**Product:** a tracked robot that cleans the floor of private swimming pools.

**Who and why**
- Owners of small family pools who want a clean floor without vacuuming by hand. Walls are out of scope.
- Sold by a consumer brand and built under contract, 40,000 a year.
- Entry level: cost weighs heavily in every choice.

**Job**
- Cleans an 8 x 4 m floor, up to 2 m deep, within two hours of one button press.
- Moves 10 m³/h of water and retains dirt down to 100 microns.
- Holds at least 2.5 L of debris.
- Sinks level and lands on its tracks.
- Stops by itself if it runs in air.

**Handling**
- At most 420 long, 320 wide and 330 mm high, and 6.5 kg without cable.
- The owner empties the filter and renews worn scrubbing surfaces without tools.
- Lifted out by hand while full of water: 150 N.
- Hauled up by its cable: 100 N.
- A full filter, lifted by hand: 40 N.

**Must fit**
- The brand's existing poolside supply: 30 V DC, 100 W, with the only button. It stands 3.5 m from the water, at the middle of a long side.

**Environment and safety**
- Chlorinated or salt water, sand, and storage in the sun.
- Electrical parts to IP68.
- A child's finger, 8.6 mm thick, must not reach fast-moving parts in use.

**Maker**
- A contract manufacturer of household appliances, with plastics, rubber, sheet-metal and machining shops, electronics assembly, and the usual suppliers of castings, motors, textiles, cables and standard parts.

**Design reasoning**

**What the pool asks**

The floor is 32 m². At 0.19 m/s with a 170 mm mouth, two hours sweep 0.19 x 0.17 x 7,200 = 233 m², or seven times the floor. That leaves room for a path without navigation. Power is tighter: pump, travel and cable losses must share 100 W. The hard loads come from the owner, who lifts 150 N of robot and water, hauls on the cable and pulls out a full filter.

**One travel motor or two**

Two travel motors give full steering. They also need a second gear motor of about 0.4 kg, another rotating seal and another motor bridge. The mass would still fit, at 5.5 + 0.4 = 5.9 kg of 6.5, but the cost and the extra leak path decide against it.

One motor drives a cross shaft instead. Forward, a six-tooth ratchet connects the left track and both run. In reverse the ratchet slips, and a pawl holds the left rear wheel. The right track backs alone, and with track centres 246 mm apart the robot swings at 0.19 / 0.246 = 0.77 rad/s, or 44 degrees a second. Every heading can be reached, always by turning the same way. The price is a twisting cable, so the cable has a sealed swivel. The robot also cannot reverse straight.

Four plain wheels would need another transmission to the front. The tracks already carry drive over the 258 mm wheelbase, so the right front wheel can turn the brush.

**Torque through the gears**

Under water I estimate 7 N of weight, still to be tested, and at most 6 N of jet thrust. With a friction coefficient of 0.7 the tracks slip at 9 N, which is 0.47 N m at the rear wheels' 51.9 mm pitch radius. The 14:44 reduction makes that 0.15 N m at the motor. The brush, estimated at 0.3 N m, adds 0.14. A 1.5 N m planetary motor leaves a large reserve for sand and stiff tracks. At 110 rpm it turns the rear wheels at 35 rpm.

In a jam the current limit holds the motor to 1.75 N m. If one pinion takes it all, its tooth force is 1.75 / 0.0105 = 167 N. At the pitch line this bends the thinnest tooth root to just under 50 MPa. Acetal yields at about 65 MPa and cannot carry that continuously. Even for a jam it is not shown: the roots are drawn sharp and need a radius, and load above the pitch line must be added. The cross shaft is 7 mm hexagon bar, which drives its gears without keys. Its 6 mm clip groove sees 16 x 1,750 / (π x 6³) = 41 MPa in torsion, against about 118 MPa at yield for 316 steel. Bending from the transfer gear and the notch are still to be added.

**Tracks without a tensioner**

Each EPDM loop is moulded 10 mm short and stretched on. This leaves about 10 N in each run and saves a tensioner. A flange on the wheel and the edge of a snap-in cap keep the track's teeth in place. Each wheel runs on two flanged plastic bushes wetted by the pool, so it needs no seals. Nine rubber strips snap into the brush core by hand, so the owner can renew them with the roller in place.

**Water through a flooded body**

A filter opening underneath would make the owner turn over a wet robot. I put a basket ahead of the pump, under a lid with a folding handle. It holds 3.0 L around its inlet chimney and has about 545 cm² of 100 micron mesh. A rubber flap on the chimney keeps dirt in.

A sealed duct from filter to pump would add joints that the owner must close every time. The flooded body serves as the suction chamber. Its covers bear on lands behind their gaps, but I estimate 4 to 5 cm² of leaks beside the 23 cm² inlet, so some suction never reaches the brush.

The 62 mm propeller turns at 2,800 rpm with about 1.3 mm of tip gap. Water leaves through 13 cm² of slots: 2.78 L/s / 13 cm² = 2.1 m/s. The jet points up and rearward and presses the tracks down. The slots are 8 mm wide, to stop an 8.6 mm finger.

With the filter out, a hand can reach the pump's inlet, which is 19 mm high and lies right under the propeller. A 3 mm ring on the flow guide crosses it and leaves two slots of (19 - 3) / 2 = 8 mm. Eight legs keep the ring stiff. About 25 cm² stays open, nearly twice the outlet.

**One dry box**

Both motors and the control board share one tub and cover, closed on a rubber cord that is squeezed by a quarter. Only two shafts leave it, each through a twin-lip seal. A flanged bush centres the travel shaft in its seal and takes the gear load. Everything else on the robot may flood, so only this box needs a leak test; the cable's swivel is bought sealed.

The motors sit in the tail. Two foam stacks above them hold 8 x 12 mm x 25 cm² = 0.24 L, or 2.4 N of lift, to keep the tail from sinking first.

**Power, sensing and cable**

At its rated load the pump takes 24 V x 2.6 A = 62 W, and travel at its current limit takes 24 V x 1.16 A = 28 W. The cable's 0.5 ohm loses about 5 W at 3.2 A, which makes 95 W. Motor current is the only sensor: low pump current means air, and high travel current means a wall.

From its swivel the floating cable runs unbroken into the box. Its moulded anchor sits in a notch of the tail wall under a 1.52 mm steel tie. At 100 N the tie's bending moment is 50 x 13 - 50 x 4 = 450 N mm, which gives 117 MPa over its 10 mm width. No cable crosses a moving joint.

**Materials and tooling**

At 40,000 a year, moulds pay for the shaped plastics; only the brush core is an extruded profile, sawn to length. Sunlit covers are ASA and the mostly shaded chassis is black ABS. Wheels and gears are acetal, and the side frames are glass-filled PP. Flat rubber flaps, mesh and foam are die cut, and the motor bracket and cable tie are stamped from 316 steel. Moulded gear teeth need draft, so mating gears lean to match and touch all along the mesh. The side frames have round rear sockets beside the cross shaft and slotted front ones, because frame and chassis shrink differently.

**Lifting it out**

A carrying bar crosses a niche in the nose, its upper half in the shell and its lower half in the hull. The 150 N acts 14 mm ahead of the front pair of body screws, and the next pair is 64 mm behind them. Each front screw therefore sees 150 x 78 / 64 / 2 = 91 N. The filter handle's hooks latch the lid when it is folded and release it when it is raised.

**Building and servicing it**

The motor block is closed and leak-tested first, then given its gear, propeller and flow guide. Brush, side frames, cross shaft, wheels and tracks go on the chassis. The block drops in, slides back into mesh and is screwed from below. Cable tie, hull, shell with its floats, top frame and hood follow, and the filter goes in last. Clips alone would let a hand pull the hood off a turning propeller, so a screw also holds it to the flow guide. To clear the propeller, this screw comes out, the hood unclips, the flow guide twists off by 18 degrees and the propeller pulls off.

**Check against the brief**

- Floor in two hours: to be tested. The swept area suffices, but the path is not planned, and the controller needs a turning pattern.
- 10 m³/h: to be tested with the ring at the pump's inlet in place, and with the cover leaks as the main doubt.
- 100 micron filtering: not met. The mesh is fine enough, but the chimney has 0.15 mm of play round the inlet duct, where some dirt can slip past, up to 150 microns, or 300 when the basket sits to one side. A soft rubber lip on the chimney must close this play before release. Its section, its hold on the PP and its drag on the duct must still be worked out and tried. The basket's rim meets its cover without a seal, and must still be checked for gaps over 100 microns. Debris: met, 3.0 L against 2.5 L.
- Sinking level, landing on the tracks and stopping in air: to be tested, once the centres of weight and buoyancy and the current limit for air are worked out.
- Size: met, 373 x 289 x 300 mm over brush, tracks, caps and hood, against 420 x 320 x 330.
- Mass: met, about 5.5 kg against 6.5 (motor block 1.9, chassis and covers 1.65, running gear 1.0, brush 0.35, filter 0.45, pump parts 0.1).
- Filter without tools: met, by the folding handle and the finger-released loops of the basket's cover. Brush strips by hand: to be tested for pull-out force.
- Lifting loads of 150, 100 and 40 N: to be tested. The steel tie's 117 MPa lies below 316's yield of about 205 MPa for an evenly spread pull, but the bend guard can load its outer edge, which needs its own sum. The plastic bar, bosses and handle need proof.
- Supply: to be tested. The 95 W, or 3.2 A at 30 V, leaves little for the electronics and for starting the pump, which needs a soft start. Reach: met, 3.5 + 5.7 + 2 = 11.2 m against 14 m of cable.
- Chlorine, salt, sun and sand: to be tested, above all at the shaft seals.
- IP68: to be tested.
- Finger: met, also with the filter out, by 8 mm slots in the hood and at the pump's inlet. No switch senses that the hood is missing, and a hand can then reach the turning propeller, but the hood comes off only with a screwdriver.
- Cost: not costed. Parts, moulds and assembly must be priced before release.

The known compromises are one-way turning and no straight reverse. Leaks at the covers and little weight for grip on a slope stay open: if trials fall short, the covers' lands need soft seals and the chassis needs ballast. The model still lacks the chimney's rubber lip and the radii at the gears' tooth roots.

design.py (build123d, millimetres) builds the pieces and their assembly, and ends with product, the parts list, where each made piece names the folder of its shop programs. Its other words: bodies: what moves as one, the first standing still; joins: how the copies of a body hold; joints: a tree, each at 0 in the pose drawn; after: joints that move first; holds_by: the pair that keeps a setting, or hand, or load; stops: copies that meet at the end of a range; couples: gears, screws, belts and cables; followers: pushed along until they touch; rolls: how it runs on the floor; springs: their two ends; cables: drawn only; order: each copy with the way it comes from, and how far; show: about six seconds of the product at work; comes_out: pulls right out; along: threaded on before the wire is fixed; pushed: stays until it is moved on; bends: pressed aside as the other moves; limbs: a latch, tab or flap that bends as part of its piece; yearly: how many are made in a year; spec: the ratings, loads, sizes and flows of such a product; drives: what moves each axis. Part 1 of 3:

FILE: design.py
"""Tracked floor-cleaning pool robot: x runs across it, the brush is toward -y, and the floor is z = 0."""

import functools
import math
from itertools import accumulate

from build123d import *


# ---- Mouldings in general
WALL = 2.5
RIB = 2
DRAFT, SLIGHT, SHUT = 1, 0.6, 3.5  # degrees, on walls, on ribs and cores, and where a mould's halves shut on each other
INSIDE_R, TIGHT_R = 1.5, 1.2  # in the corners between walls, and where room is short
LAND, RELIEF = 7.5, 0.5  # a journal or a driving bore is straight over a short land, and relieved and drafted beyond it
SEAM = 0.4  # shadow gap between neighbouring covers
BUTT = 0.05  # behind each gap the covers bear on a land, since the pump draws from the whole body
SCREW, PILOT, CLEAR, BOSS = 3.5, 2.8, 3.9, 7.6  # thread-forming screw, its cored hole, its through hole and its boss
SPARE = 1.4  # the length that a slot has over its width, where two long mouldings shrink unlike
FAR = 400  # beyond the robot

# ---- Tracks and wheels
WHEELBASE = 258
TRACK_TEETH, FRONT_TEETH, REAR_TEETH = 76, 27, 30
TRACK_IN, TRACK_OUT = 102.5, 143.5
BAND, LUG = 2.4, 3
BAND_RELIEF = 0.9  # where the band runs over the wheel caps
TREADS = 20  # pairs of forked lugs
TREAD_START = 8  # the first fork, along the track from its nose
FORK = [(0, 2.6), (12, 3), (22, 6.5), (32, 8.3), (42, 8.5)]  # along a lug from its stem, and half its width
FORK_NOTCH = (21, 3.8)  # depth, half width
TREAD_CHAMFER = 6
TOOTH_ROOT, TOOTH_TIP, TOOTH_DEEP, TOOTH_PLAY, TEETH_IN, TEETH_OUT = 5, 3, 2.6, 0.4, 103, 138
PITCH = 2 * WHEELBASE / (TRACK_TEETH - (FRONT_TEETH + REAR_TEETH) / 2)
FRONT_R, REAR_R = (teeth * PITCH / math.tau for teeth in (FRONT_TEETH, REAR_TEETH))
TILT = math.asin((REAR_R - FRONT_R) / WHEELBASE)  # of the line through both axles
AXLE_Z = (FRONT_R + REAR_R + BAND) / 2 + LUG  # of that line's middle
FRONT, REAR = -WHEELBASE / 2, WHEELBASE / 2  # stations along that line
TRACK_SHORT = 10  # the loop is moulded 1.2% shorter than its way round the wheels, and is stretched on with 10 N in each run
LOOP = (WHEELBASE - TRACK_SHORT / 2) / 2  # from its middle to the centre of each end, as moulded
LOOP_TILT = math.asin((REAR_R - FRONT_R) / (2 * LOOP))
FLANGE_IN, FLANGE_OUT, RIM_OUT, RIM_WALL = 99, 102, 140, 4.4
WEB_X, HUB_END, HUB_D = 116.2, 133.8, 18
AXLE_D, BUSH_D, BUSH_FLANGE, RUN = 12, 14, 20, 0.2  # flanged plain bush 12 x 14, and the play in it
TIP_D, TIP_BUSH_D, TIP_FLANGE, TIP_BUSH_LONG = 10, 12, 18, 7  # flanged plain bush 10 x 12 on the axle's stepped tip
BUSH_LONG, BUSH_GRIP = 9, 0.08
AXLE_END = HUB_END + 1 + RUN
CAP_FACE, CAP_HOLE, CAP_DISH, CAP_GAP = 144.5, 23, 46, 0.3  # the edge of each cap guides the track, just inside its band
CAP_SKIRT, CAP_FINGERS, BEAD, BEAD_AT = 128, 8, 0.7, 132
CAP_LUGS, CAP_LUG_WIDE, LUG_WINDOW = 6, 10, 2.6  # in the wheel's rim, each over a window in the web
AXLE_SCREW, AXLE_PILOT, WASHER_D, WASHER_T = 4.2, 3.3, 20, 1.5

# ---- Gears
MODULE, BACKLASH = 1.5, 0.3
RING_TEETH, PINION_TEETH, BRUSH_TEETH, TRANSFER_TEETH = 44, 14, 34, 20
GEAR_IN, GEAR_OUT, BRUSH_GEAR_OUT = 101, 114.5, 108.5
TRANSFER_IN, TRANSFER_OUT, TRANSFER_WIDE = 71, 82, 10
SHAFT_AT = REAR - MODULE * (RING_TEETH - PINION_TEETH) / 2
MOTOR_AT = SHAFT_AT - MODULE * TRANSFER_TEETH
BRUSH_AT = FRONT - MODULE * (RING_TEETH - BRUSH_TEETH) / 2
SHAFT_D, HEX, HEX_PLAY = 8, 7, 0.1  # the motors' shafts, and the hexagon that carries every gear
SHAFT_RIGHT, SHAFT_LEFT, HEX_LEFT, SHAFT_ROUND = 102, -103, -78, 6.8
END_THREAD, END_DEEP = 4, 10  # M4 in each end of the cross shaft
CLIP_GROOVE, CLIP_D, CLIP_T, GROOVE_WIDE = 6, 12, 0.7, 0.8  # retaining washer DIN 6799 6
SLEEVE_D, SLEEVE_BUSH_D, SLEEVE_FLANGE, SLEEVE_BUSH_LONG = 14, 16, 22, 8  # flanged plain bush 14 x 16 round each pinion's sleeve
PINION_COLLAR, PINION_WELL = 17, 11.6

# ---- Steering
# Forward, a ratchet drives the left track with the right one. In reverse it slips and a pawl holds that track,
# so the robot swings about it, 44 degrees a second, for as long as the controller chooses; then it sets off on the new heading.
RATCHET_TEETH, RATCHET_HIGH, RATCHET_PLAY = 6, 2, 0.3
RATCHET = [(1, 0), (2, 1), (6, 1), (28, 0.5), (50, 0)]  # one tooth from its square face down its ramp: angle, and share of its height
DOG_D, DOG_BACK, DOG_FACE, DOG_LIFT = 13.2, 63, 84, 2.5
SPRING_D, SPRING_WIRE, SPRING_FREE, SPRING_FITTED = 10, 0.6, 14, 8  # it presses the dog with 2.7 N
PAWL_AT, PAWL_HEADING, PAWL_LONG, PAWL_PEG_AT = (45.6, 13.8), 19, 48, 20  # its screw on the side frame; its tip presses into a groove of the rear wheel
PAWL_IN, PAWL_WIDE, PAWL_T, PAWL_FOOT, PAWL_PEG = 110, 12, 1.6, 11.4, 3.6

# ---- Brush
BRUSH_R, BRUSH_HALF, STRIP_R, CORE_R = 51.3, 92, 27.4, 24.5  # each flap is bent 0.6 by the floor
STRIPS, WIDE_FLAPS, NARROW_FLAPS = 9, 4, 7  # a row of each on every strip
WIDE_GAP, NARROW_GAP, FLAP_ROOT, FLAP_TIP = 6, 7, 2.2, 1.4
BRUSH_TURN = 9  # it stands on two rows of flaps
STRIP_HOLE, STRIP_HOLES = 3, (-55, -27, 27, 55)
TABS, TAB_LONG, TAB_NECK, TAB_HEAD, TAB_HIGH = (-82, -68, -41, -13, 13, 41, 68, 82), 8, 3, 4.6, 3
CORE_HALF, CORE_BORE, CORE_WALL, CORE_LIP, BRUSH_KEYS, JOURNAL_D = 98, 35.2, 1.6, 1.8, 3, 56
BRUSH_COLLAR = 93.4  # leaves 1.2 of end float between the side frames

# ---- Side frames and covers
FRAME_IN, FRAME_OUT, FRAME_HALF, FRAME_TAIL = 94, 98, 34, 112
FRAME_SCREWS = [(at, side * up) for at, up in ((-62, 24), (112, 18.5)) for side in (-1, 1)]
FRAME_RAILS = (-88, 83)
SPIGOT_END, BEARING_BOSS, BEARING_IN, BRIDGE_IN, BRIDGE_HALF = 106, 21, 82.4, 111, 24
COVER_FACE, COVER_SCREWS, COVER_WELL, COVER_SEAT = 143, (-59, 59), 8.4, 131
COVER_TIPS, COVER_DEEP = (-104, 99), 4.6
FLARE = [(1, 0), (2, 1.2), (4.5, 1.2), (10, 0)]  # round each wheel arch: from its edge, and over the face
CREASE = [(-66, -22, 0.1), (-35, -18, 0.9), (0, -18, 1.2), (35, -19, 1), (64, -20, 0.1)]  # station, height and depth of its swage line
RAIL_HALF, RAIL_UP, RAIL_IN = 72, 42, 112

# ---- Body. Round the +x half from nose to tail: its foot, its widest line and its crown, each x, y, z
BODY = [
    ((0, -170, 107), (0, -171, 183), (0, -162, 236)),
    ((30, -170, 107), (30, -171, 183), (29, -161, 236)),
    ((55, -169, 107), (55, -170, 183), (54, -160, 236)),
    ((75, -166, 107), (75, -167, 183), (74, -157, 236)),
    ((94.5, -160, 108), (95, -161, 183), (93, -151, 236)),
    ((106, -151.5, 110), (107, -152, 185), (104, -143, 236)),
    ((112, -138.5, 112), (113, -139, 188), (110, -133, 236)),
    ((113, -120, 112), (116, -120, 191), (113, -117, 238)),
    ((113, -96, 112), (119, -96, 194), (115, -95, 242)),
    ((113, -56, 110), (123, -55, 198), (117, -55, 251)),
    ((113, -17, 112), (124, -12, 202), (117, -12, 256)),
    ((111, 24, 113), (122, 34, 209), (115, 33, 258)),
    ((106, 62, 116), (117, 77, 217), (111, 76, 259)),
    ((96, 98, 119), (109, 117, 227), (105, 115, 259)),
    ((86, 122, 120), (99, 144, 232), (95, 140, 258)),
    ((70, 140, 121), (80, 163, 235), (77, 159, 256)),
    ((38, 149, 121), (44, 171, 236), (43, 168, 255)),
    ((0, 150, 121), (0, 173, 236), (0, 170, 255)),
]
HULL_LEVELS, SHELL_LEVELS = range(100, 251, 15), range(100, 291, 19)
HULL_SWELL, SHELL_SWELL = 2.8, 1.7  # how full the flanks are below and above the widest line
FLANK_DRAFT = 0.8
# Lines as seen from the side, each y, z
SILL = [(-180, 102), (-163, 107), (-145, 113), (-125, 117), (-100, 116), (-65, 111), (0, 112.5), (40, 114.5), (80, 118), (120, 120), (180, 121)]
ARCH = [102, 108, 121, 127, 121, 112]  # the sill's first heights where it rises over the front wheels
ARCH_FROM, ARCH_TO = 82, 106
BELT = [(-136, 189), (-99, 194), (-55, 198), (-12, 202), (34, 209), (77, 217), (124, 228), (180, 237)]
LEG = [(-180, 117), (-157, 117), (-153, 122), (-141, 184)]
CROWN = [(-180, 236), (-157, 236), (-131, 237), (-100, 242), (-55, 250.5), (0, 256.5), (50, 258.5), (102, 259), (180, 254)]
LAP, LAP_FROM = 3, -118  # half lap along the belt seam
SCOOP = [(-90, 228, 0.2), (-35, 230, 1.6), (20, 238, 2), (60, 247, 1.1), (86, 254, 0.2)]  # y, z and depth of the crease under the crown
SLIT = [(-26, 163, 0.2), (-7, 166, 2), (14, 170, 0.2)]
# The niche in the nose, crossed by the carrying bar
NICHE_BACK, NICHE_TOP, NICHE_HALF, NICHE_SPLAY, NICHE_NARROW = -120, 174, 53, 0.33, 0.1
BORDER, CORNER_R, NICHE_R, CHANNEL_R = 4.5, 3, 1.8, 2.6
BAR_TOP, BAR_FALL, BAR_FRONT, BAR_BACK, BAR_SPLIT = 202, 0.18, -166, -146, 186
CHANNEL_BACK, CHANNEL_HALF, CHANNEL_SPLAY, CHANNEL_NARROW = -126, 58, 0.55, 0.42
FINGER_HALF = 37
POSTS = [(x * side, y) for x, y in ((92, -136), (100, -72), (98.5, 40)) for side in (1, -1)]
POST_FOOT, POST_D, HAT_PLAY = 138, 12.4, 1
# Two stacks of foam in the tail bring the buoyancy over the motors, so that the robot sinks level
FLOAT = [(42, 92), (99, 92), (99, 114), (87, 141), (42, 147)]
FLOAT_POSTS, FLOAT_FOOT, FLOAT_THICK, FLOAT_LAYERS, FLOAT_GRIP = [(82, 108), (60, 129)], 206.5, 12, 4, 0.6

# ---- Top: frame, lid and filter handle
RIDGE = [(-185, 232), (-153, 247.5), (-130, 254), (-104, 260.5), (-73, 267), (-14, 274), (60, 277), (135, 274), (190, 260)]
SHOULDER = [(0, 0), (45, 0), (80, 0), (105, -3), (135, -15)]  # x, and the fall from the ridge
EDGE_R = 2.4
VALLEY = [(-135, 59, 245, 0.8), (-104, 61, 250.5, 1), (-76, 66, 256.5, 1.6), (-20, 68, 262, 4), (30, 65, 264.5, 5), (85, 59, 265.5, 4.5), (135, 52, 263, 3.5), (190, 45, 255, 2)]  # y, half width, height and crown of its floor
VALLEY_FLANK, VALLEY_GUTTER = 0.62, 9
RECESS = 10  # depth of lid and handle in the frame
LID_REAR, HANDLE_FRONT, HANDLE_REAR = 88, -110, -77
LID_EDGE = [(107, -12.5), (104, 40), (97, LID_REAR)]
HANDLE_OUT = [(84, HANDLE_FRONT), (104, -105), (107, -60), (107, -13)]
HANDLE_IN = [(96, -13), (96, -36), (90, -71), (82, HANDLE_REAR)]
TONGUE_HALF, TONGUE_FOOT, TONGUE_LIP, TONGUE_TOP, TONGUE_BACK = 51, 220, 229, 240, -113
GRIP_HALF, GRIP_FLOOR, GRIP_BACK, GRIP_RIBS, GRIP_RISE = 39, 227, -88, 13, 5
PIVOT_Y, PIVOT_Z, PIVOT_D, PIVOT_LONG, KNUCKLE_R = -21, 265, 4, 20, 7.6
HOOK = [(-7, -1), (-7, -14), (-4, -17.5), (6, -17.5), (6, -13), (-2, -13), (-2, -1)]  # y and z from the pivot
HOOK_SLOT = 21
BRAKE_D, BRAKE_LONG, BRAKE_SQUEEZE = 8, 5, 0.5  # a rubber sleeve on each pin rubs in the handle's arm and keeps it folded
HANDLE_SWING, HANDLE_GAP = 98, 2.6
DAM_Y, WING_REAR = -46, -68  # a wall across each arm, and the lid's floor under the handle, keep the pool out of the hatch
HATCH = [(89.5, -108.5), (89.5, 66), (48, 132)]  # the opening under the lid
TOP_SCREWS = [(x * side, y) for x, y in ((97, -92), (97, 18), (91, 76)) for side in (1, -1)]

# ---- Chassis
SHELF, LIP, LIP_END = 3, 4.6, -80
FLOOR_Z = 14
TUB = [(92, -130), (92, 118), (68, 143), (30, 147)]
BRUSH_BAY, CHASSIS_WALL, TUB_DRAFT = 55.5, 2.8, 0.7
HOOD_GROOVES, GROOVE_FROM, GROOVE_TO = (-42, 0, 42), -157, -133
GUIDE_FROM, GUIDE_TO, GUIDE_OUT = 54, 92, 117
FRONT_GUIDE = [(-142, 104.5), (-107, 105), (-104, 120), (-145, 120)]  # y, z
INLET_Y, INLET_LONG, INLET_WIDE, INLET_TOP = -44, 136, 28, 50
MOUTH_LONG, MOUTH_WIDE, MOUTH_Z = 170, 36, 10
DIMPLE, DIMPLE_D = (0, 29), 15  # for the sprue, level with the mouth
DRAIN_X, DRAIN_Y, DRAIN_D, DRAIN_STEP = 42, 4, 14, 20
FLAP_THICK, FLAP_BOSS = 1.5, 9  # and the length of the bosses that the flaps are screwed to
FLAP_COLLAR, FLAP_SEAT, FLAP_WASHER = 5.4, 1.2, (9, 0.8)  # each washer seats on a collar, with the rubber squeezed by a fifth
REST_X, REST_FROM, REST_TO, REST_GAP = 76.5, -62, 17, 0.4  # two ribs carry the basket when a clogged mesh presses it down
# From its swivel the floating cable runs unbroken into the motor block. Its moulded anchor lies in a notch of the tail wall, under a screwed tie.
ANCHOR_X, ANCHOR_Z, ANCHOR_NECK, ANCHOR_WIDE, ANCHOR_LONG = -49, 109, 12, 16, 11
GUARD_R, GUARD_TURN, GUARD_D = 21, 80, 10.6  # the bend guard turns the cable upward, well inside the tracks' ends
TIE_PITCH, TIE_OUT, TIE_LONG, TIE_WIDE, TIE_T, TIE_BOSS = 26, 5.5, 36, 10, 1.52, 12

# ---- Filter
BASKET_TOP, BASKET_FLOOR, BASKET_WALL = 217, 30, 2  # it holds 3 L round its chimney
BASKET_MOUTH, BASKET_BASE = (85, -105, 31), (80, -68.5, 24.5)  # half width, front and back
BASKET_R, BASKET_RIM, BASKET_FOOT, BASKET_BAR, BASKET_RIB = 8, 33, 18, 8, 2.5
MESH, MESH_LAP = 0.3, 3
BASKET_GATE, BASKET_GATE_WIDE = 16, 12  # on the front of its rim
CHIMNEY_TOP, CHIMNEY_LEDGE, CHIMNEY_SLOT, CHIMNEY_PLAY, INLET_SCREWS = 84, 12, (126, 18), 0.15, (-50, 0, 50)
SKIRT_DEEP, SKIRT_WALL, SKIRT_PLAY, COVER_RIB = 6, 1.8, 0.3, 10  # the basket's rim stands between the cover's skirt and its spigot
CATCH_Y, CATCH_Z, CATCH_WIDE, CATCH_LEG, CATCH_BAR, BARB = -40, 198, 16, 4.5, 7, 1.6  # a loop outside each lug, which load only draws tighter
LID_BOSSES = [(x, y) for x in (-70, 70) for y in (-55, 12)]
LID_BOSS_Z = 248

# ---- Motor block
BLOCK = [(-74.5, 44), (58, 44), (58, 97), (38, 125.5), (-38, 125.5), (-74.5, 97)]  # inside
BLOCK_WALL, BLOCK_FLOOR, BLOCK_BACK, BLOCK_STEP, BLOCK_RIM = 3, 34, 95.5, 68, 101
BLOCK_FLANGE, FLANGE_THICK, BLOCK_BOSS, BLOCK_SPIGOT = 13.5, 4.4, 14, 7
PEDESTAL = (33.5, 57.5)
BLOCK_SCREWS = [(-64, 34.5), (-8, 34.5), (48, 34.5), (67.5, 52), (67.5, 96), (52, 122), (10, 135), (-35, 135), (-73, 110.5), (-84, 68)]
BLOCK_FEET = [(-60, 54), (22, 54), (-60, 88), (45, 88)]
GASKET, GASKET_AT, GROOVE = 3, 4.7, (4, 2.25)  # a round cord, squeezed by a quarter when the cover bears on the rim
SEAL_D, SEAL_W = 22, 7  # rotary shaft seal 8 x 22 x 7
MOTOR_BUSH_D, MOTOR_BUSH_FLANGE, MOTOR_BUSH_LONG = 10, 15, 5.5  # flanged plain bush 8 x 10: it centres the shaft in the seal, and takes the gear's load
GEARBOX_FACE, GEARBOX_D, GEARBOX_LONG, GEARBOX_CAN, GEARBOX_PILOT, GEARBOX_PCD = 53, 36, 39.5, 57, 22, 28
BRACKET_T, BRACKET_Z, BRACKET_SCREWS = 1.52, 77, [(44, 51.5), (44, 101.5)]
SADDLE_PLAY = 0.4  # under the motor's can
BOARD_X, BOARD_Y, BOARD_LONG, BOARD_HIGH, BOARD_T, BOARD_PLAY = -20.5, 49, 102, 58, 1.6, 0.5
SLOT_TOP = 60
GLAND_AT, GLAND_D = (-58, 74), 16  # cable gland M16 x 1.5
CABLE_D, WIRE_D = 7, 2
GLAND_RING, GLAND_HIGH, GLAND_HEX, LOCKNUT_HEX, LOCKNUT_HIGH = 1, 23, 19, 22, 5
SEAL_X = 63
SACHET, SACHET_AT = (16, 28, 8), (-62, 78)
PLUG_Z = 82  # of the board's sockets: JST VH, JST XH and Molex Micro-Fit, so that no plug fits another's
SUPPLY_PLUG, DRIVE_PLUG, PUMP_PLUG = (-63.5, 3.96, 16.5), (-52.5, 2.5, 9.8), (-41, 3, 17.6)  # x, pitch, and height with its plug

# ---- Pump
PUMP_Y, PUMP_FACE, PUMP_D, PUMP_LONG, PUMP_EARS, PUMP_FLANGE = 88, 170, 57, 88, 49, 4
TOWER_HALF, TOWER_DEEP, TOWER_TOP = 36.8, 34.8, 183
COLLAR_D, COLLAR_HIGH = 68, 10
TWIST, TWIST_LUG, TWIST_FROM, TWIST_TO = 18, 5, 4, 7  # the flow guide's bayonet: its angle, and the width and heights of its lugs
PROP_D, PROP_Z, PROP_HIGH, PROP_HUB, PROP_BLADES, PROP_SWEEP, PROP_RISE = 62, 214, 18, 13, 3, 100, 12
PROP_SHAFT, PROP_FLAT, PROP_SEAT = 6, 5, 6  # a short round seat centres it, and the D's straight land above it steadies and drives it
PROP_RIBS, PROP_RIB_D, PROP_RIB_LONG, PROP_GRIP = 3, 1, 2.5, 0.08  # crush ribs in that seat, so that a hand pushes it on and pulls it off
SHROUD_FOOT, SHROUD_TOP, SHROUD_BORE, EAR_HALF = 212, 267.5, 64.8, 36
PUMP_BAR, PUMP_LEG_AT = 3, 24  # a ring across the pump's inlet leaves two slots of 8, against fingers when the filter is out; y of its extra legs
HOOD_SCREW = (36, -17)  # from the pump's axis, beside the hood's dome
HOOD_BASE, HOOD_HALF, HOOD_FRONT, HOOD_REAR, HOOD_R = 270, 46, 43, 128, 28
DOME_Y, DOME_Z, DOME_HALF = 86, 263, 30  # the cross axis that the hood's dome arches over
DOME_ARCH = [39, 35, 34.5, 36.5]  # its reach from that axis, at even angles from foot to crest
DOME_CROWN, DOME_SHOULDER, DOME_CHEEK = 70, 9, 120  # the radii of its section
HOOD_FOOT = 261.5  # its skirt reaches through the frame, so that the gate's scar lies free below
HOOD_PLAY, RIM_WIDE, RIM_TOP = 0.25, 2.8, 271.5  # the raised rim round its seat, on lid and frame
HOOD_SKIRT, HOOD_BEAD, HOOD_CLIP, CLIP_WINDOW, GUIDE_BEAD = 249, 254, 22, (15, 4.5), 0.7
OUTLET_STARTS, OUTLET_SILL, OUTLET_WIDE = (97, 93, 92, 93, 97), 272, 8  # 13 cm2 for 10 m3/h; a child's finger, 8.6 thick, stays out
OUTLET_BAR, OUTLET_DEEP = 2, 6

SIDES = (1, -1)
ON = (Align.CENTER, Align.CENTER, Align.MIN)
ADD, CUT, KEEP = Mode.ADD, Mode.SUBTRACT, Mode.INTERSECT


# ======== Tools of the trade

def lean(height, draft=DRAFT):
    return abs(height) * math.tan(math.radians(draft))


def polar(radius, degrees):
    return radius * math.cos(math.radians(degrees)), radius * math.sin(math.radians(degrees))


def both(half):
    """A closed outline from its +x half, given from front to back."""
    return [*half, *((-x, y) for x, y in reversed(half) if x)]


def oblong(half, front, back, x=0):
    return [(x + half, front), (x + half, back), (x - half, back), (x - half, front)]


def grown(points, by):
    """An anticlockwise outline with each side moved outward."""
    out, spots = [], [complex(*p) for p in points]
    for a, b, c in zip([spots[-1], *spots], spots, [*spots[1:], spots[0]]):
        u, v = (b - a) / abs(b - a), (c - b) / abs(c - b)
        way = (u + v) / (1 + (u * v.conjugate()).real)
        out.append((b.real + by * way.imag, b.imag - by * way.real))
    return out


def outline(points, radius=0, grow=0, least=0.4):
    """A face within the points, grown all round, with round corners that keep the least radius."""
    with BuildSketch() as sketch:
        Polygon(*grown(points, grow), align=None)
        if radius:
            for k, (a, b, c) in enumerate(zip([points[-1], *points], points, [*points[1:], points[0]])):
                convex = (Vector(b) - Vector(a)).cross(Vector(c) - Vector(b)).Z > 0
                fillet(sketch.vertices().sort_by_distance((*grown(points, grow)[k], 0))[0], max(radius + (grow if convex else -grow), least))
    return sketch.face()


def prism(points, z0, z1, radius=0, grow=0, draft=DRAFT, least=0.4):
    """The outline at z0, narrowing toward z1 by the draft."""
    ends = [Pos(0, 0, z) * outline(points, radius, grow - lean(z - z0, draft), least) for z in (z0, z1)]
    return Solid.make_loft([end.outer_wire() for end in ends], ruled=True)


def post(d, z0, z1, draft=DRAFT, mode=ADD):
    """A boss or a cored hole at each current location: d across at z0, narrowing toward z1 by the draft."""
    ends = (d / 2, d / 2 - lean(z1 - z0, draft))
    with Locations((0, 0, min(z0, z1))):
        if draft:
            Cone(*(ends if z1 > z0 else ends[::-1]), abs(z1 - z0), align=ON, mode=mode)
        else:
            Cylinder(d / 2, abs(z1 - z0), align=ON, mode=mode)


def pocket(body, end=0, radius=INSIDE_R):
    """The body, rounded along its lowest face, or with end -1 along its highest."""
    return body.fillet(radius, body.faces().sort_by(Axis.Z)[end].edges())


def slot(d, spare, z0, z1, draft=DRAFT):
    """A boss or a cored hole that is longer along x by spare: d across at z0, narrowing toward z1 by the draft."""
    with BuildPart() as body:
        for z in (z0, z1):
            with BuildSketch(Plane.XY.offset(z)):
                SlotCenterToCenter(spare, d - 2 * lean(z - z0, draft))
        loft(ruled=True)
    return body.part


def turned(*points):
    """A body of revolution about z; each point is a radius and a height."""
    with BuildPart() as body:
        with BuildSketch(Plane.XZ):
            Polygon(*points, align=None)
        revolve(axis=Axis.Z)
    return body.part


def across(points, x0=-FAR / 2, x1=FAR / 2):
    """An outline seen from the side (y, z), run from x0 to x1."""
    return Solid.extrude(Face(Wire.make_polygon([(x0, *p) for p in points])), (x1 - x0, 0, 0))


def side_wire(line, x, lift, to, lead=()):
    """A smooth line seen from the side, closed at the height given."""
    points = [(x, y, z + lift) for y, z in line]
    start = [(x, y, z + lift) for y, z in lead] + points[:1]
    corners = [points[-1], (x, points[-1][1], to), (x, start[0][1], to), *start]
    return Wire([Edge.make_spline([Vector(p) for p in points]), *(Edge.make_line(a, b) for a, b in zip(corners, corners[1:]))])


def above(line, lift=0, lead=()):
    return Solid.extrude(Face(side_wire(line, -FAR / 2, lift, FAR, lead)), (FAR, 0, 0))


def height(line, y):
    return Edge.make_spline([Vector(*p) for p in line]).find_intersection_points(Axis((y, 0, 0), (0, 1, 0)))[0].Y


def d_shape(d, flat, z0, z1):
    """A round with one flat, which faces +x."""
    with BuildPart() as rod:
        with BuildSketch(Plane.XY.offset(z0)):
            Circle(d / 2)
            with Locations((flat, 0)):
                Rectangle(d, d, mode=CUT)
        extrude(amount=z1 - z0)
    return rod.part


def hexagon(flats, z0, z1, draft=0):
    """A hexagon bar that widens from z1 to z0 by the draft."""
    with BuildPart() as bar:
        for z in (z0, z1):
            with BuildSketch(Plane.XY.offset(z)):
                RegularPolygon(flats / 2 + lean(z1 - z, draft), 6, major_radius=False)
        loft(ruled=True)
    return bar.part


def hex_bore(flats, mouth, start, end):
    """Straight from start to end, and relieved toward its mouth."""
    return hexagon(flats + RELIEF, mouth, start, DRAFT) + hexagon(flats, start, end)


def gear_line(teeth, tip, root, thin, z):
    """Involute teeth of 20 degrees, one of them on +x."""
    pitch = MODULE * teeth / 2
    base, inner, outer = pitch * math.cos(math.radians(20)), pitch - root, pitch + tip
    roll = lambda r: math.sqrt(max(r * r / base ** 2 - 1, 0)) - math.acos(min(base / r, 1))
    half = lambda r: math.degrees((math.pi * MODULE / 2 - thin) / (2 * pitch) + roll(pitch) - roll(r))
    start, step, edges = max(base, inner), 360 / teeth, []
    for k in range(teeth):
        spot = lambda r, side, turn=k * step: (*polar(r, turn + side * half(r)), z)
        for side in (-1, 1):
            edges.append(Edge.make_three_point_arc(*(spot(r, side) for r in (start, (2 * start + outer) / 3, outer))))
            if start > inner:
                edges.append(Edge.make_line(spot(inner, side), spot(start, side)))
        edges += [Edge.make_line(spot(outer, -1), spot(outer, 1)), Edge.make_line(spot(inner, 1), spot(inner, -1, (k + 1) * step))]
    return Wire(edges)


def gear(teeth, z0, z1, tip=1.0, root=1.25, thin=BACKLASH / 2):
    """Tip and root are in modules. The teeth narrow toward z1; mating gears lean to match, so their flanks touch all along."""
    less = lambda z: lean(z - z0, SLIGHT)
    return Solid.make_loft([gear_line(teeth, tip * MODULE - less(z), root * MODULE + less(z), thin + 2 * less(z), z) for z in (z0, z1)], ruled=True)


def axle_line(at, up=0):
    """y and z of a station on the line through both axles."""
    return at * math.cos(TILT) - up * math.sin(TILT), AXLE_Z + at * math.sin(TILT) + up * math.cos(TILT)


def drive_plane(side, at=0, up=0):
    """Where the pieces of a side drive lie: their z is the distance from the robot's middle, their x points to the tail."""
    return Plane((0, *axle_line(at, up * side)), x_dir=(0, math.cos(TILT), math.sin(TILT)), z_dir=(side, 0, 0))


# ======== The skin

def ring(points, z):
    """A smooth closed line through the whole outline given, at one height."""
    plan = both([row[1][:2] for row in BODY])
    steps = [0, *accumulate(math.dist(a, b) for a, b in zip(plan, [*plan[1:], plan[0]]))]
    points = [Vector(x, y, z) for x, y in points]
    tail = len(BODY) - 1
    halves = [points[:tail + 1], [*points[tail:], points[0]]]
    return Wire([Edge.make_spline(half, [Vector(way, 0, 0), Vector(-way, 0, 0)], parameters=[s - part[0] for s in part], scale=False)
                 for half, way, part in zip(halves, (1, -1), (steps[:tail + 1], steps[tail:]))])


def flank(row, z, upper):
    """One point of the hull's or the shell's outline at height z. Each keeps its draft past the widest line."""
    belt, end, swell = Vector(row[1]), Vector(row[2 if upper else 0]), SHELL_SWELL if upper else HULL_SWELL
    reach, run = end.Z - belt.Z, Vector(end.X - belt.X, end.Y - belt.Y)
    share, least = (z - belt.Z) / reach, min(lean(reach, FLANK_DRAFT), run.length)
    return belt + run.normalized() * (least * share + (run.length - least) * max(share, 0) ** swell)


@functools.cache
def skin(upper, inset=0.0):
    """The body as one solid: the shell's form, which narrows upward, or the hull's, which narrows downward."""
    rings = []
    for z in SHELL_LEVELS if upper else HULL_LEVELS:
        points = both([tuple(flank(row, z, upper))[:2] for row in BODY])
        slopes = [math.hypot(1, (flank(row, z + 0.5, upper) - flank(row, z - 0.5, upper)).length) for row in (*BODY, *BODY[-2:0:-1])]
        rings.append(ring([grown(points, -inset * slope)[k] for k, slope in enumerate(slopes)], z))
    return Solid.make_loft(rings)


def upright(line, inset, z0, z1, draft):
    """An outline of the body (0 its foot, 2 its crown) at z0, narrowing toward z1."""
    plan = both([row[line][:2] for row in BODY])
    return Solid.make_loft([ring(grown(plan, -inset - lean(z - z0, draft)), z) for z in (z0, z1)], ruled=True)


def foot(inset, z0, z1, draft=DRAFT):
    return upright(0, inset, z0, z1, draft)


@functools.cache
def sill(lift=0.0):
    """All that lies above the joint between chassis and hull."""
    arch = [(y, high) for (y, _), high in zip(SILL, ARCH)] + SILL[len(ARCH):]
    spline = lambda line, x: Edge.make_spline([Vector(x, y, z + lift) for y, z in line], parameters=[y for y, _ in line])
    wires = []
    for x, line in ((-FAR / 2, arch), (-ARCH_TO, arch), (-ARCH_FROM, SILL), (ARCH_FROM, SILL), (ARCH_TO, arch), (FAR / 2, arch)):
        edge = spline(line, x)
        corners = [edge @ 1, (x, line[-1][0], FAR), (x, line[0][0], FAR), edge @ 0]
        wires.append(Wire([edge, *(Edge.make_line(a, b) for a, b in zip(corners, corners[1:]))]))
    return Solid.make_loft(wires, ruled=True)


def wedge(half, z0, z1, back):
    """A recess in the nose from z0 to z1; half gives its half width at any y and z, and its back leans by the draft."""
    rims = []
    for z in (z0, z1):
        deep = back + lean(z - z0)
        rims.append(Wire.make_polygon([(side * half(y, z), y, z) for side, y in ((1, -FAR / 2), (1, deep), (-1, deep), (-1, -FAR / 2))]))
    return Solid.make_loft(rims, ruled=True)


def niche(grow=0.0):
    """The recess under the carrying bar."""
    half = lambda y, z: NICHE_HALF + grow * 1.06 + NICHE_SPLAY * (NICHE_TOP - z) - NICHE_NARROW * (y - BAR_FRONT)
    recess = wedge(half, NICHE_TOP + grow, HULL_LEVELS[0] - 10, NICHE_BACK + grow)
    return recess.fillet(CORNER_R + grow, [edge for edge in recess.edges() if edge.center().Y > 1 - FAR / 2 and edge.center().Z > HULL_LEVELS[0]])


def channel(grow=0.0):
    """The recess over the carrying bar, which runs on up through the frame."""
    half = lambda y, z: CHANNEL_HALF + grow * 1.2 + CHANNEL_SPLAY * (z - BAR_TOP) - CHANNEL_NARROW * (y - BAR_FRONT)
    with BuildPart() as recess:
        add(wedge(half, NICHE_TOP, SHELL_LEVELS[-1], HANDLE_FRONT - 3 + grow))
        bar = [(y + grow * (y == CHANNEL_BACK), BAR_TOP - grow - BAR_FALL * (y - BAR_FRONT)) for y in (-FAR / 2, CHANNEL_BACK)]
        step = [(CHANNEL_BACK + 0.7 + grow, TONGUE_LIP - grow / 2), (TONGUE_BACK + grow / 2, TONGUE_TOP - grow), (0, TONGUE_TOP - grow)]
        add(across([*bar, *step, (0, FAR), (-FAR / 2, FAR)]), mode=KEEP)
        fillet([edge for edge in recess.edges() if edge.center().Z < BAR_TOP + 4 and abs((edge % 0.5).Y) > 0.5], CORNER_R + grow)
    return recess.part


@functools.cache
def nose(upper):
    """The skin with its recess, whose rim is rounded."""
    with BuildPart() as body:
        add(skin(upper))
        add(channel() if upper else niche(), mode=CUT)
        levels = SHELL_LEVELS if upper else HULL_LEVELS
        rim = [edge for edge in body.edges(Select.NEW) if levels[0] + 1 < edge.center().Z < levels[-1] - 1]
        fillet(rim, CHANNEL_R if upper else NICHE_R)
    return body.part


def finger_slot(z0, z1, grow=0.0):
    return prism(oblong(FINGER_HALF, BAR_BACK, CHANNEL_BACK - 1), z0, z1, 4, grow, -DRAFT)


def fascia(gap=0.0):
    """Where the shell shows: above the belt seam, and down two legs beside the niche."""
    half = lambda z: NICHE_HALF + BORDER + gap + NICHE_SPLAY * (NICHE_TOP - z)
    top = NICHE_TOP + BORDER + gap
    with BuildPart() as region:
        add(above(BELT, gap, [(y - gap, z) for y, z in LEG]))
        with BuildSketch(Plane.XZ.offset(-BAR_BACK + 6)) as window:
            Polygon((half(100), 100), (half(top), top), (-half(top), top), (-half(100), 100), align=None)
            fillet(window.vertices().group_by(Axis.Y)[-1], 5 + gap)
        extrude(amount=FAR / 8, mode=CUT)
    return region.part


def crease(rows, upper, side, inset=0.0):
    """A cutter for a crease in the flank: a ledge that looks up on the shell, and down on the hull."""
    way, rims = 1 if upper else -1, []
    for y, z, deep in rows:
        x = max(point.X for point, _ in skin(upper).find_intersection_points(Axis((0, y, z), (1, 0, 0)))) - inset
        corners = [(x + 6, z - way * 6), (x - deep, z + way * deep), (x - deep - lean(30), z + way * 30), (x + 6, z + way * 30)]
        rims.append(Wire.make_polygon([(side * u, y, v) for u, v in corners]))
    return Solid.make_loft(rims)


@functools.cache
def deck(drop=0.0):
    """All that lies under the top's crowned face, before the valley is cut."""
    rims = []
    for y, z in RIDGE:
        line = [Vector(x, y, z + fall - drop) for x, fall in [(-x, fall) for x, fall in SHOULDER[:0:-1]] + SHOULDER]
        corners = [line[-1], (line[-1].X, y, BAR_TOP - drop), (line[0].X, y, BAR_TOP - drop), line[0]]
        rims.append(Wire([Edge.make_spline(line), *(Edge.make_line(a, b) for a, b in zip(corners, corners[1:]))]))
    return Solid.make_loft(rims)


@functools.cache
def valley(drop=0.0):
    """The trough between the two ridges: flanks, gutters and a crowned panel."""
    rims = []
    for y, half, z, crown in VALLEY:
        z, inner = z - drop, half - VALLEY_GUTTER
        right = [(inner, y, z), (half, y, z), (half + 40, y, z + 40 * VALLEY_FLANK), (half + 40, y, z + 60)]
        corners = right + [(-x, y, high) for x, y, high in reversed(right)]
        panel = Edge.make_three_point_arc(corners[-1], (0, y, z + crown), corners[0])
        rims.append(Wire([panel, *(Edge.make_line(a, b) for a, b in zip(corners, corners[1:]))]))
    return Solid.make_loft(rims)


@functools.cache
def top(drop=0.0):
    """All that lies under the top's face, lowered by drop."""
    return deck(drop) - valley(drop)


def top_z(x, y):
    return max(point.Z for point, _ in top().solid().find_intersection_points(Axis((x, y, 0), (0, 0, 1))))


def hood_seat(grow, z0, z1, draft=DRAFT):
    return prism(oblong(HOOD_HALF, HOOD_FRONT, HOOD_REAR), z0, z1, HOOD_R, grow, draft)


def hood_hole():
    return hood_seat(HOOD_PLAY - lean(HOOD_BASE - WALL - 2 - HOOD_SKIRT), HOOD_SKIRT, SHELL_LEVELS[-1], -DRAFT)


def hood_rim():
    """The raised rim round the hood's seat."""
    with BuildPart() as rim:
        add(hood_seat(RIM_WIDE, RIM_TOP, RIM_TOP - 12, -8))
        fillet(rim.faces().sort_by(Axis.Z)[-1].edges(), 1.5)
        add(top(WALL / 2), mode=CUT)
    return rim.part


def tongue_dip(lift=0.0):
    """Where the joint between shell and top dips in the channel."""
    high = height(CROWN, BAR_FRONT)
    with BuildPart() as region:
        with BuildSketch(Plane.XZ.offset(-GRIP_BACK)):
            Polygon(*both([(TONGUE_HALF + 2 - lift / 2, TONGUE_FOOT + lift), (TONGUE_HALF + 44 - lift / 2, 2 * high - TONGUE_FOOT + lift), (TONGUE_HALF + 44, FAR - 1)]), align=None)
        extrude(amount=FAR / 4)
    return region.part


def tongue_seam(lift=0.0):
    """All that lies above the joint between shell and top."""
    return above(CROWN, lift) + tongue_dip(lift)


def recess_plan():
    front = [(x, y - HANDLE_GAP) for x, y in HANDLE_OUT[:2]]  # room for the handle to swing
    return both([*front, HANDLE_OUT[2], *LID_EDGE])


def lid_plan():
    return both([*HANDLE_IN[:0:-1], (HANDLE_IN[0][0], LID_EDGE[0][1]), *LID_EDGE])


def handle_plan():
    return [*HANDLE_OUT, *HANDLE_IN, *((-x, y) for x, y in [*HANDLE_IN[::-1], *HANDLE_OUT[::-1]])]


@functools.cache
def screw_seat(x, y):
    """Height of a screw's head in the frame's ledge."""
    return round(top_z(abs(x), y) - RECESS - 1.5)


def pivot(d, x0, x1):
    return Solid.make_cylinder(d / 2, x1 - x0, Plane((x0, PIVOT_Y, PIVOT_Z), z_dir=(1, 0, 0)))


def ahead_of(y):
    return across(oblong(FAR, 0, FAR, y - FAR))


# ======== Body

def hull_opening():
    return both([(TUB[0][0] - 4, NICHE_BACK + 6), (TUB[1][0] - 4, 108), (62, 137)])


def make_lower_hull():
    low = HULL_LEVELS[0]
    with BuildPart() as front:  # walls of the niche and the lower half of the carrying bar
        add(niche(WALL))
        add(finger_slot(BAR_SPLIT - BUTT, NICHE_TOP, RIB))
        fillet(front.edges(Select.NEW), INSIDE_R)
    with BuildPart() as room:
        add(skin(False, WALL))
        add(above(SILL, WALL + 0.2), mode=KEEP)
        fillet(room.edges(Select.NEW), INSIDE_R)
        add(sill(WALL), mode=KEEP)
        add([crease(SLIT, False, side, WALL) for side in (1, -1)], mode=CUT)
        add(front.part, mode=CUT)
    with BuildPart() as seam:  # what the shell covers, less the lap and the bar
        add(fascia())
        add(skin(True, WALL / 2 + 0.15) - above(BELT, LAP) - ahead_of(LAP_FROM), mode=CUT)
        add(front.part & skin(False, WALL + 1), mode=CUT)
    with BuildPart() as hats:  # over the chassis's bosses
        with Locations(*POSTS):
            post(POST_D, POST_FOOT, low, -DRAFT)
        add(sill(WALL / 2), mode=KEEP)
    with BuildPart() as hull:
        add(nose(False))
        add(sill(), mode=KEEP)
        add(seam.part, mode=CUT)
        add(room.part, mode=CUT)
        add(finger_slot(BAR_SPLIT, NICHE_TOP - 1), mode=CUT)
        add(prism(hull_opening(), low, POST_FOOT - 8, 8, draft=SLIGHT), mode=CUT)
        add(hats.part)
        with Locations(*POSTS):
            post(BOSS + HAT_PLAY, POST_FOOT - RIB, low, -DRAFT, CUT)
            post(SCREW + HAT_PLAY, POST_FOOT - RIB, POST_FOOT, 0, CUT)
        add([crease(SLIT, False, side) for side in (1, -1)], mode=CUT)
    return hull.part


def float_posts():
    return [(side * x, y) for side in SIDES for x, y in FLOAT_POSTS]


def make_float():
    with BuildPart() as layer:
        with BuildSketch():
            add(outline(FLOAT, 5))
            with Locations(*FLOAT_POSTS):
                Circle((POST_D - FLOAT_GRIP) / 2, mode=CUT)
        extrude(amount=FLOAT_THICK)
    return layer.part


def make_upper_shell():
    high = SHELL_LEVELS[-1]
    with BuildPart() as front:  # walls of the channel and the upper half of the carrying bar
        add(channel(WALL))
        add(finger_slot(BAR_SPLIT, BAR_TOP, RIB))
        fillet(front.edges(Select.NEW), TIGHT_R)
    with BuildPart() as room:
        add(skin(True, WALL))
        add(above(CROWN, -WALL), mode=CUT)
        fillet(room.edges(Select.NEW), INSIDE_R)
        add([crease(SCOOP, True, side, WALL) for side in (1, -1)], mode=CUT)
        add(tongue_dip(-WALL), mode=CUT)
        add(front.part, mode=CUT)
        fillet([edge for edge in room.edges(Select.NEW) if edge.center().Y < BAR_BACK or abs(edge.center().X) < 1], INSIDE_R)
    with BuildPart() as posts:
        with Locations(*POSTS):
            post(POST_D, POST_FOOT, high, -SLIGHT)
        with Locations(*float_posts()):
            post(POST_D, FLOAT_FOOT, high, -SLIGHT)
        add(tongue_seam(-WALL / 2), mode=CUT)
    with BuildPart() as shell:
        add(nose(True))
        add(fascia(BUTT), mode=KEEP)
        add(fascia(-SEAM) - fascia(SEAM) - skin(True, WALL / 2), mode=CUT)
        add(tongue_seam(), mode=CUT)
        add([crease(SCOOP, True, side) for side in (1, -1)], mode=CUT)
        add(skin(True, WALL / 2 - 0.15) - above(BELT, LAP + BUTT) - ahead_of(LAP_FROM - BUTT), mode=CUT)
        add(room.part, mode=CUT)
        add(finger_slot(BAR_SPLIT, BAR_TOP - 8, RIB))
        add(finger_slot(BAR_SPLIT, BAR_TOP + 1), mode=CUT)
        add(posts.part)
        add(prism(both(HATCH), TONGUE_FOOT - 10, high, 6, draft=-SLIGHT), mode=CUT)
        for spots, bottom in ((POSTS, POST_FOOT), (float_posts(), FLOAT_FOOT)):
            with Locations(*spots):
                post(POST_D - 2 * RIB, bottom + RIB, high, -SLIGHT, CUT)
                post(CLEAR, bottom, bottom + RIB, 0, CUT)
        for x, y in TOP_SCREWS:  # bosses for the frame
            seat, ledge = screw_seat(x, y) - WALL, height(CROWN, y) - WALL / 2
            with Locations((x, y)):
                post(BOSS, ledge, seat)
                post(BOSS, ledge, seat - 13)
                post(PILOT, seat, seat - 13, SLIGHT, CUT)
        for side in (1, -1):  # ways for the handle's hooks
            add(prism(oblong(7, PIVOT_Y - HOOK_SLOT, PIVOT_Y - 1, side * (HANDLE_IN[0][0] - 2)), TONGUE_TOP, high, 1, draft=-SLIGHT), mode=CUT)
    return shell.part


def recess(grow=0.0):
    """The pocket in the frame that lid and handle lie in."""
    return prism(recess_plan(), TONGUE_FOOT + 10 - grow, SHELL_LEVELS[-1], 3, grow + 0.1, -0.6) - top(RECESS + BUTT + grow)


def frame_opening():
    x, front = HATCH[0]
    return both([(TONGUE_HALF, -FAR / 2), (TONGUE_HALF, front), (x, front), (x, 56), (x - 19, 68), (x - 19, LID_REAR)])


def make_top_frame():
    low, high = TONGUE_FOOT - 10, SHELL_LEVELS[-1]
    with BuildPart() as room:
        add(skin(True, WALL))
        add(top(WALL), mode=KEEP)
        fillet([edge for edge in room.edges(Select.NEW) if edge.center().Z > TONGUE_FOOT], INSIDE_R)
        add(channel(WALL), mode=CUT)
        add(recess(RIB), mode=CUT)
        fillet([edge for edge in room.edges(Select.NEW) if edge.center().Y > PIVOT_Y], TIGHT_R)
    with BuildPart() as frame:
        add(nose(True))
        add(deck(), mode=KEEP)
        fillet(frame.faces().sort_by(Axis.Z)[-1].edges(), EDGE_R)
        add(tongue_seam(BUTT), mode=KEEP)
        add(tongue_seam(-SEAM) - tongue_seam(SEAM) - upright(2, WALL / 2, low, high, 0), mode=CUT)
        add(valley(), mode=CUT)
        add(room.part, mode=CUT)
        add(hood_rim())
        for x, y in TOP_SCREWS:
            with Locations((x, y)):
                post(BOSS + 2 * RIB, screw_seat(x, y) + RIB, screw_seat(x, y) - WALL)
        add(recess(), mode=CUT)
        add(prism(frame_opening(), low, high, 2, draft=-SLIGHT), mode=CUT)
        add(hood_hole(), mode=CUT)
        for side in (1, -1):  # ways for the handle's knuckles
            add(prism(oblong(10, PIVOT_Y - HOOK_SLOT, LID_EDGE[0][1], side * (HANDLE_OUT[-1][0] - 10)), TONGUE_TOP, high, 1, draft=-SLIGHT), mode=CUT)
        for x, y in TOP_SCREWS:
            seat = screw_seat(x, y)
            with Locations((x, y)):
                post(BOSS, seat, seat + 5, -DRAFT, CUT)
                post(CLEAR, seat, seat - WALL, 0, CUT)
    return frame.part


def grip_recess(grow=0.0):
    rims = [Pos(0, 0, z) * outline(oblong(half, -FAR / 2, back), 4, grow) for z, half, back in ((GRIP_FLOOR - grow, GRIP_HALF - 1, GRIP_BACK - 3), (PIVOT_Z, GRIP_HALF + 7, GRIP_BACK + 3))]
    return pocket(Solid.make_loft([rim.outer_wire() for rim in rims], ruled=True), 0, INSIDE_R + grow)


@functools.cache
def underside():
    """All that lies under the inner face of lid and handle, which is blended along the valley's creases."""
    front, back = HANDLE_FRONT - 5, LID_REAR + 7
    with BuildPart() as region:
        add(top(WALL))
        add(prism(oblong(120, front, back), TONGUE_FOOT + 5, SHELL_LEVELS[-1], draft=0), mode=KEEP)
        creases = [edge for edge in region.edges() if edge.bounding_box().size.Y > back - front - 1 and abs(edge.center().X) < 110]
        fillet(creases, 4 * INSIDE_R)
    return region.part


def room_under(plan, wall):
    """The hollow of lid or handle, with round corners."""
    low = TONGUE_FOOT + 10
    with BuildPart() as room:
        add(prism(plan, low, SHELL_LEVELS[-1], 3, -wall, SLIGHT, least=INSIDE_R + 0.5))
        add(underside(), mode=KEEP)
        fillet([edge for edge in room.edges(Select.NEW) if edge.center().Z > low + 1], INSIDE_R)
    return room.part

def make_lid():
    low, high, hinge = TONGUE_FOOT + 10, SHELL_LEVELS[-1], HANDLE_IN[0][0]
    hatch = prism(oblong(HATCH[0][0] + 0.25, HATCH[0][1], WING_REAR), low, high, 2, 0.2, SLIGHT)
    with BuildPart() as tongue:  # the step under the handle, with the finger recess
        add(prism(oblong(TONGUE_HALF - SEAM, CHANNEL_BACK - 10, HANDLE_REAR + WALL), PIVOT_Z, TONGUE_FOOT, draft=SLIGHT))
        add(top(RECESS + 0.1), mode=KEEP)
        add([channel(), grip_recess()], mode=CUT)
    with BuildPart() as under:
        add(prism(oblong(TONGUE_HALF - SEAM - WALL, CHANNEL_BACK - 10, 0), TONGUE_FOOT - 1, PIVOT_Z, draft=SLIGHT))
        add(top(RECESS + WALL), mode=KEEP)
        add(channel(WALL), mode=CUT)
        fillet([edge for edge in under.edges() if abs(edge.center().X) > GRIP_HALF + 6 and edge.center().Y < -1 and edge.center().Z > TONGUE_FOOT], INSIDE_R)
        add(grip_recess(WALL), mode=CUT)
        fillet([edge for edge in under.edges(Select.NEW) if edge.center().Z > TONGUE_TOP - 2], INSIDE_R)
    with BuildPart() as wings:  # shut the hatch on both sides of the tongue
        add(hatch)
        add(top(RECESS + 0.1) - top(RECESS + WALL), mode=KEEP)
        add(prism(oblong(TONGUE_HALF - WALL / 2, -FAR / 2, 0), low, high, draft=0), mode=CUT)
        add(prism(lid_plan(), low, high, 3, -WALL, SLIGHT, least=INSIDE_R + 0.5), mode=CUT)
    with BuildPart() as bosses:  # for the filter cover and the handle's pins
        with Locations(*LID_BOSSES):
            post(BOSS - 0.6, LID_BOSS_Z, high, -DRAFT)
        for side in (1, -1):
            add(prism(oblong(4, PIVOT_Y - 3.8, PIVOT_Y + 3.8, side * (hinge - 5.5)), PIVOT_Z - 4, high, 1, draft=-DRAFT))
        add(top(WALL / 2), mode=KEEP)
    with BuildPart() as lid:
        add(prism(lid_plan(), low, high, 3, 0.1, SLIGHT))
        add(top(), mode=KEEP)
        add(top(RECESS) - (hatch - top(RECESS + 1)), mode=CUT)
        add(room_under(lid_plan(), WALL), mode=CUT)
        add(tongue.part - under.part)
        add(wings.part)
        add(bosses.part)
        add(hood_rim() & prism(lid_plan(), low, high, 3, 0.1, SLIGHT))
        add(hood_hole(), mode=CUT)
        for x, y in LID_BOSSES:
            with Locations((x, y)):
                post(PILOT, LID_BOSS_Z, top_z(abs(x), y) - WALL, SLIGHT, CUT)
        add([pivot(PIVOT_D - 0.1, *sorted((side * (hinge - 14), side * hinge))) for side in (1, -1)], mode=CUT)
    return lid.part


def grip_notch():
    return both([(GRIP_HALF + 8, TONGUE_FOOT + 10), (GRIP_HALF - 1, TONGUE_TOP + GRIP_RISE)])


def make_filter_handle():
    low, high, wall = TONGUE_FOOT + 10, SHELL_LEVELS[-1], RIB + 0.2
    with BuildPart() as beneath:  # all under the arms but their knuckles, and the corner behind these
        add([top(RECESS), across(oblong(10, TONGUE_TOP, high, PIVOT_Y + 10))])
        add(pivot(2 * KNUCKLE_R, -FAR / 2, -HANDLE_IN[0][0] + 2), mode=CUT)
        add(pivot(2 * KNUCKLE_R, HANDLE_IN[0][0] - 2, FAR / 2), mode=CUT)
    with BuildPart() as room:
        add(room_under(handle_plan(), wall))
        add(ahead_of(PIVOT_Y + BRAKE_D / 2 - BRAKE_SQUEEZE), mode=KEEP)
        add(prism(oblong(FAR / 2, DAM_Y - 0.5, DAM_Y + 0.5), low, high, draft=-SLIGHT), mode=CUT)
    with BuildPart() as ribs:  # the fingers' grip
        step = 2 * (GRIP_HALF - 3) / (GRIP_RIBS - 1)
        for k in range(GRIP_RIBS):
            add(prism(oblong(0.7, HANDLE_FRONT + 1, HANDLE_FRONT + 14, (k - GRIP_RIBS // 2) * step), TONGUE_TOP + 2, PIVOT_Z, draft=-DRAFT))
        add(top(WALL / 2), mode=KEEP)
    with BuildPart() as handle:
        add(prism(handle_plan(), low, high, 3, -0.1, SLIGHT))
        add(top(), mode=KEEP)
        add(beneath.part, mode=CUT)
        add(room.part, mode=CUT)
        with BuildSketch(Plane.XZ.offset(-HANDLE_FRONT - 5)):
            Polygon(*grip_notch(), align=None)
        extrude(amount=10, mode=CUT)
        add(ribs.part)
        for side in (1, -1):  # hooks that latch under the shell's ledge
            plate = prism(oblong(1, PIVOT_Y - 20, PIVOT_Y + 20, side * (HANDLE_IN[0][0] + 1.5)), PIVOT_Z - 20, PIVOT_Z, draft=-SLIGHT)
            add(plate & across([(PIVOT_Y + y, PIVOT_Z + z) for y, z in HOOK]))
        add(pivot(PIVOT_D + 0.2, -FAR / 2, FAR / 2) - pivot(10, -HANDLE_IN[0][0] + 2, HANDLE_IN[0][0] - 2), mode=CUT)
    return handle.part


# ======== Chassis

def brush_bay(grow=0.0):
    """The room that the brush turns in, open below."""
    y, z = axle_line(BRUSH_AT)
    foot_at, middle, crest = ((y + u, z + v) for u, v in (polar(BRUSH_BAY + grow, angle) for angle in (2, 35, 66)))
    with BuildPart() as bay:
        with BuildSketch(Plane.YZ):
            with BuildLine():
                ThreePointArc(foot_at, middle, crest)
                Polyline(crest, (crest[0] - 1, POST_FOOT + 10), (-FAR / 2, POST_FOOT + 10), (-FAR / 2, 0), (foot_at[0] + 2, 0), foot_at)
            make_face()
        extrude(amount=FAR / 2, both=True)
    return bay.part


def chassis_tub(inset=0.0):
    with BuildPart() as tub:
        add(prism(both(TUB), FLOOR_Z + inset, POST_FOOT, 8, -lean(SILL[5][1] - FLOOR_Z - inset, TUB_DRAFT) - inset, -TUB_DRAFT))
        add(brush_bay(inset), mode=CUT)
        corners = [edge for edge in tub.edges(Select.NEW) if abs(edge.center().X) > TUB[0][0] - 7]
        fillet([*tub.faces().sort_by(Axis.Z)[0].edges(), *corners], INSIDE_R + CHASSIS_WALL - inset)
    return tub.part


def inlet(grow, z0, z1, draft=DRAFT):
    return prism(oblong(INLET_LONG / 2, INLET_Y - INLET_WIDE / 2, INLET_Y + INLET_WIDE / 2), z0, z1, 4, grow, draft)


def drain_holes(side):
    return [(side * DRAIN_X + k * DRAIN_STEP, DRAIN_Y) for k in (-1, 0, 1)]


def drain_screws(side):
    return [(side * DRAIN_X + k * DRAIN_STEP, DRAIN_Y - DRAIN_D) for k in (-1, 1)]


def anchor_place():
    """On the outside of the tail wall: x runs along it, and y points outward."""
    (x0, y0), (x1, y1) = TUB[2:]
    y = y0 + (y1 - y0) * (abs(ANCHOR_X) - x0) / (x1 - x0)
    return Location((ANCHOR_X, y, ANCHOR_Z), (0, 0, math.degrees(math.atan2(y1 - y0, x0 - x1))))


def anchor_notch():
    """The anchor's way down into the tail wall, and the room for its tie."""
    seat, high = ANCHOR_NECK / 2, POST_FOOT - ANCHOR_Z
    neck = prism(oblong(seat + 0.1, -2 * CHASSIS_WALL, ANCHOR_LONG), -seat, high, draft=-SHUT)
    return anchor_place() * (neck + prism(oblong(TIE_LONG / 2 + 1, 0.2, ANCHOR_LONG), seat, high, draft=-SHUT))


def tie_screws():
    return [(side * TIE_PITCH / 2, TIE_OUT) for side in SIDES]


def make_anchor_tie():
    with BuildPart() as tie:
        with BuildSketch():
            RectangleRounded(TIE_LONG, TIE_WIDE, 2)
            with GridLocations(TIE_PITCH, 0, 2, 1):
                Circle(CLEAR / 2, mode=CUT)
        extrude(amount=TIE_T)
    return tie.part
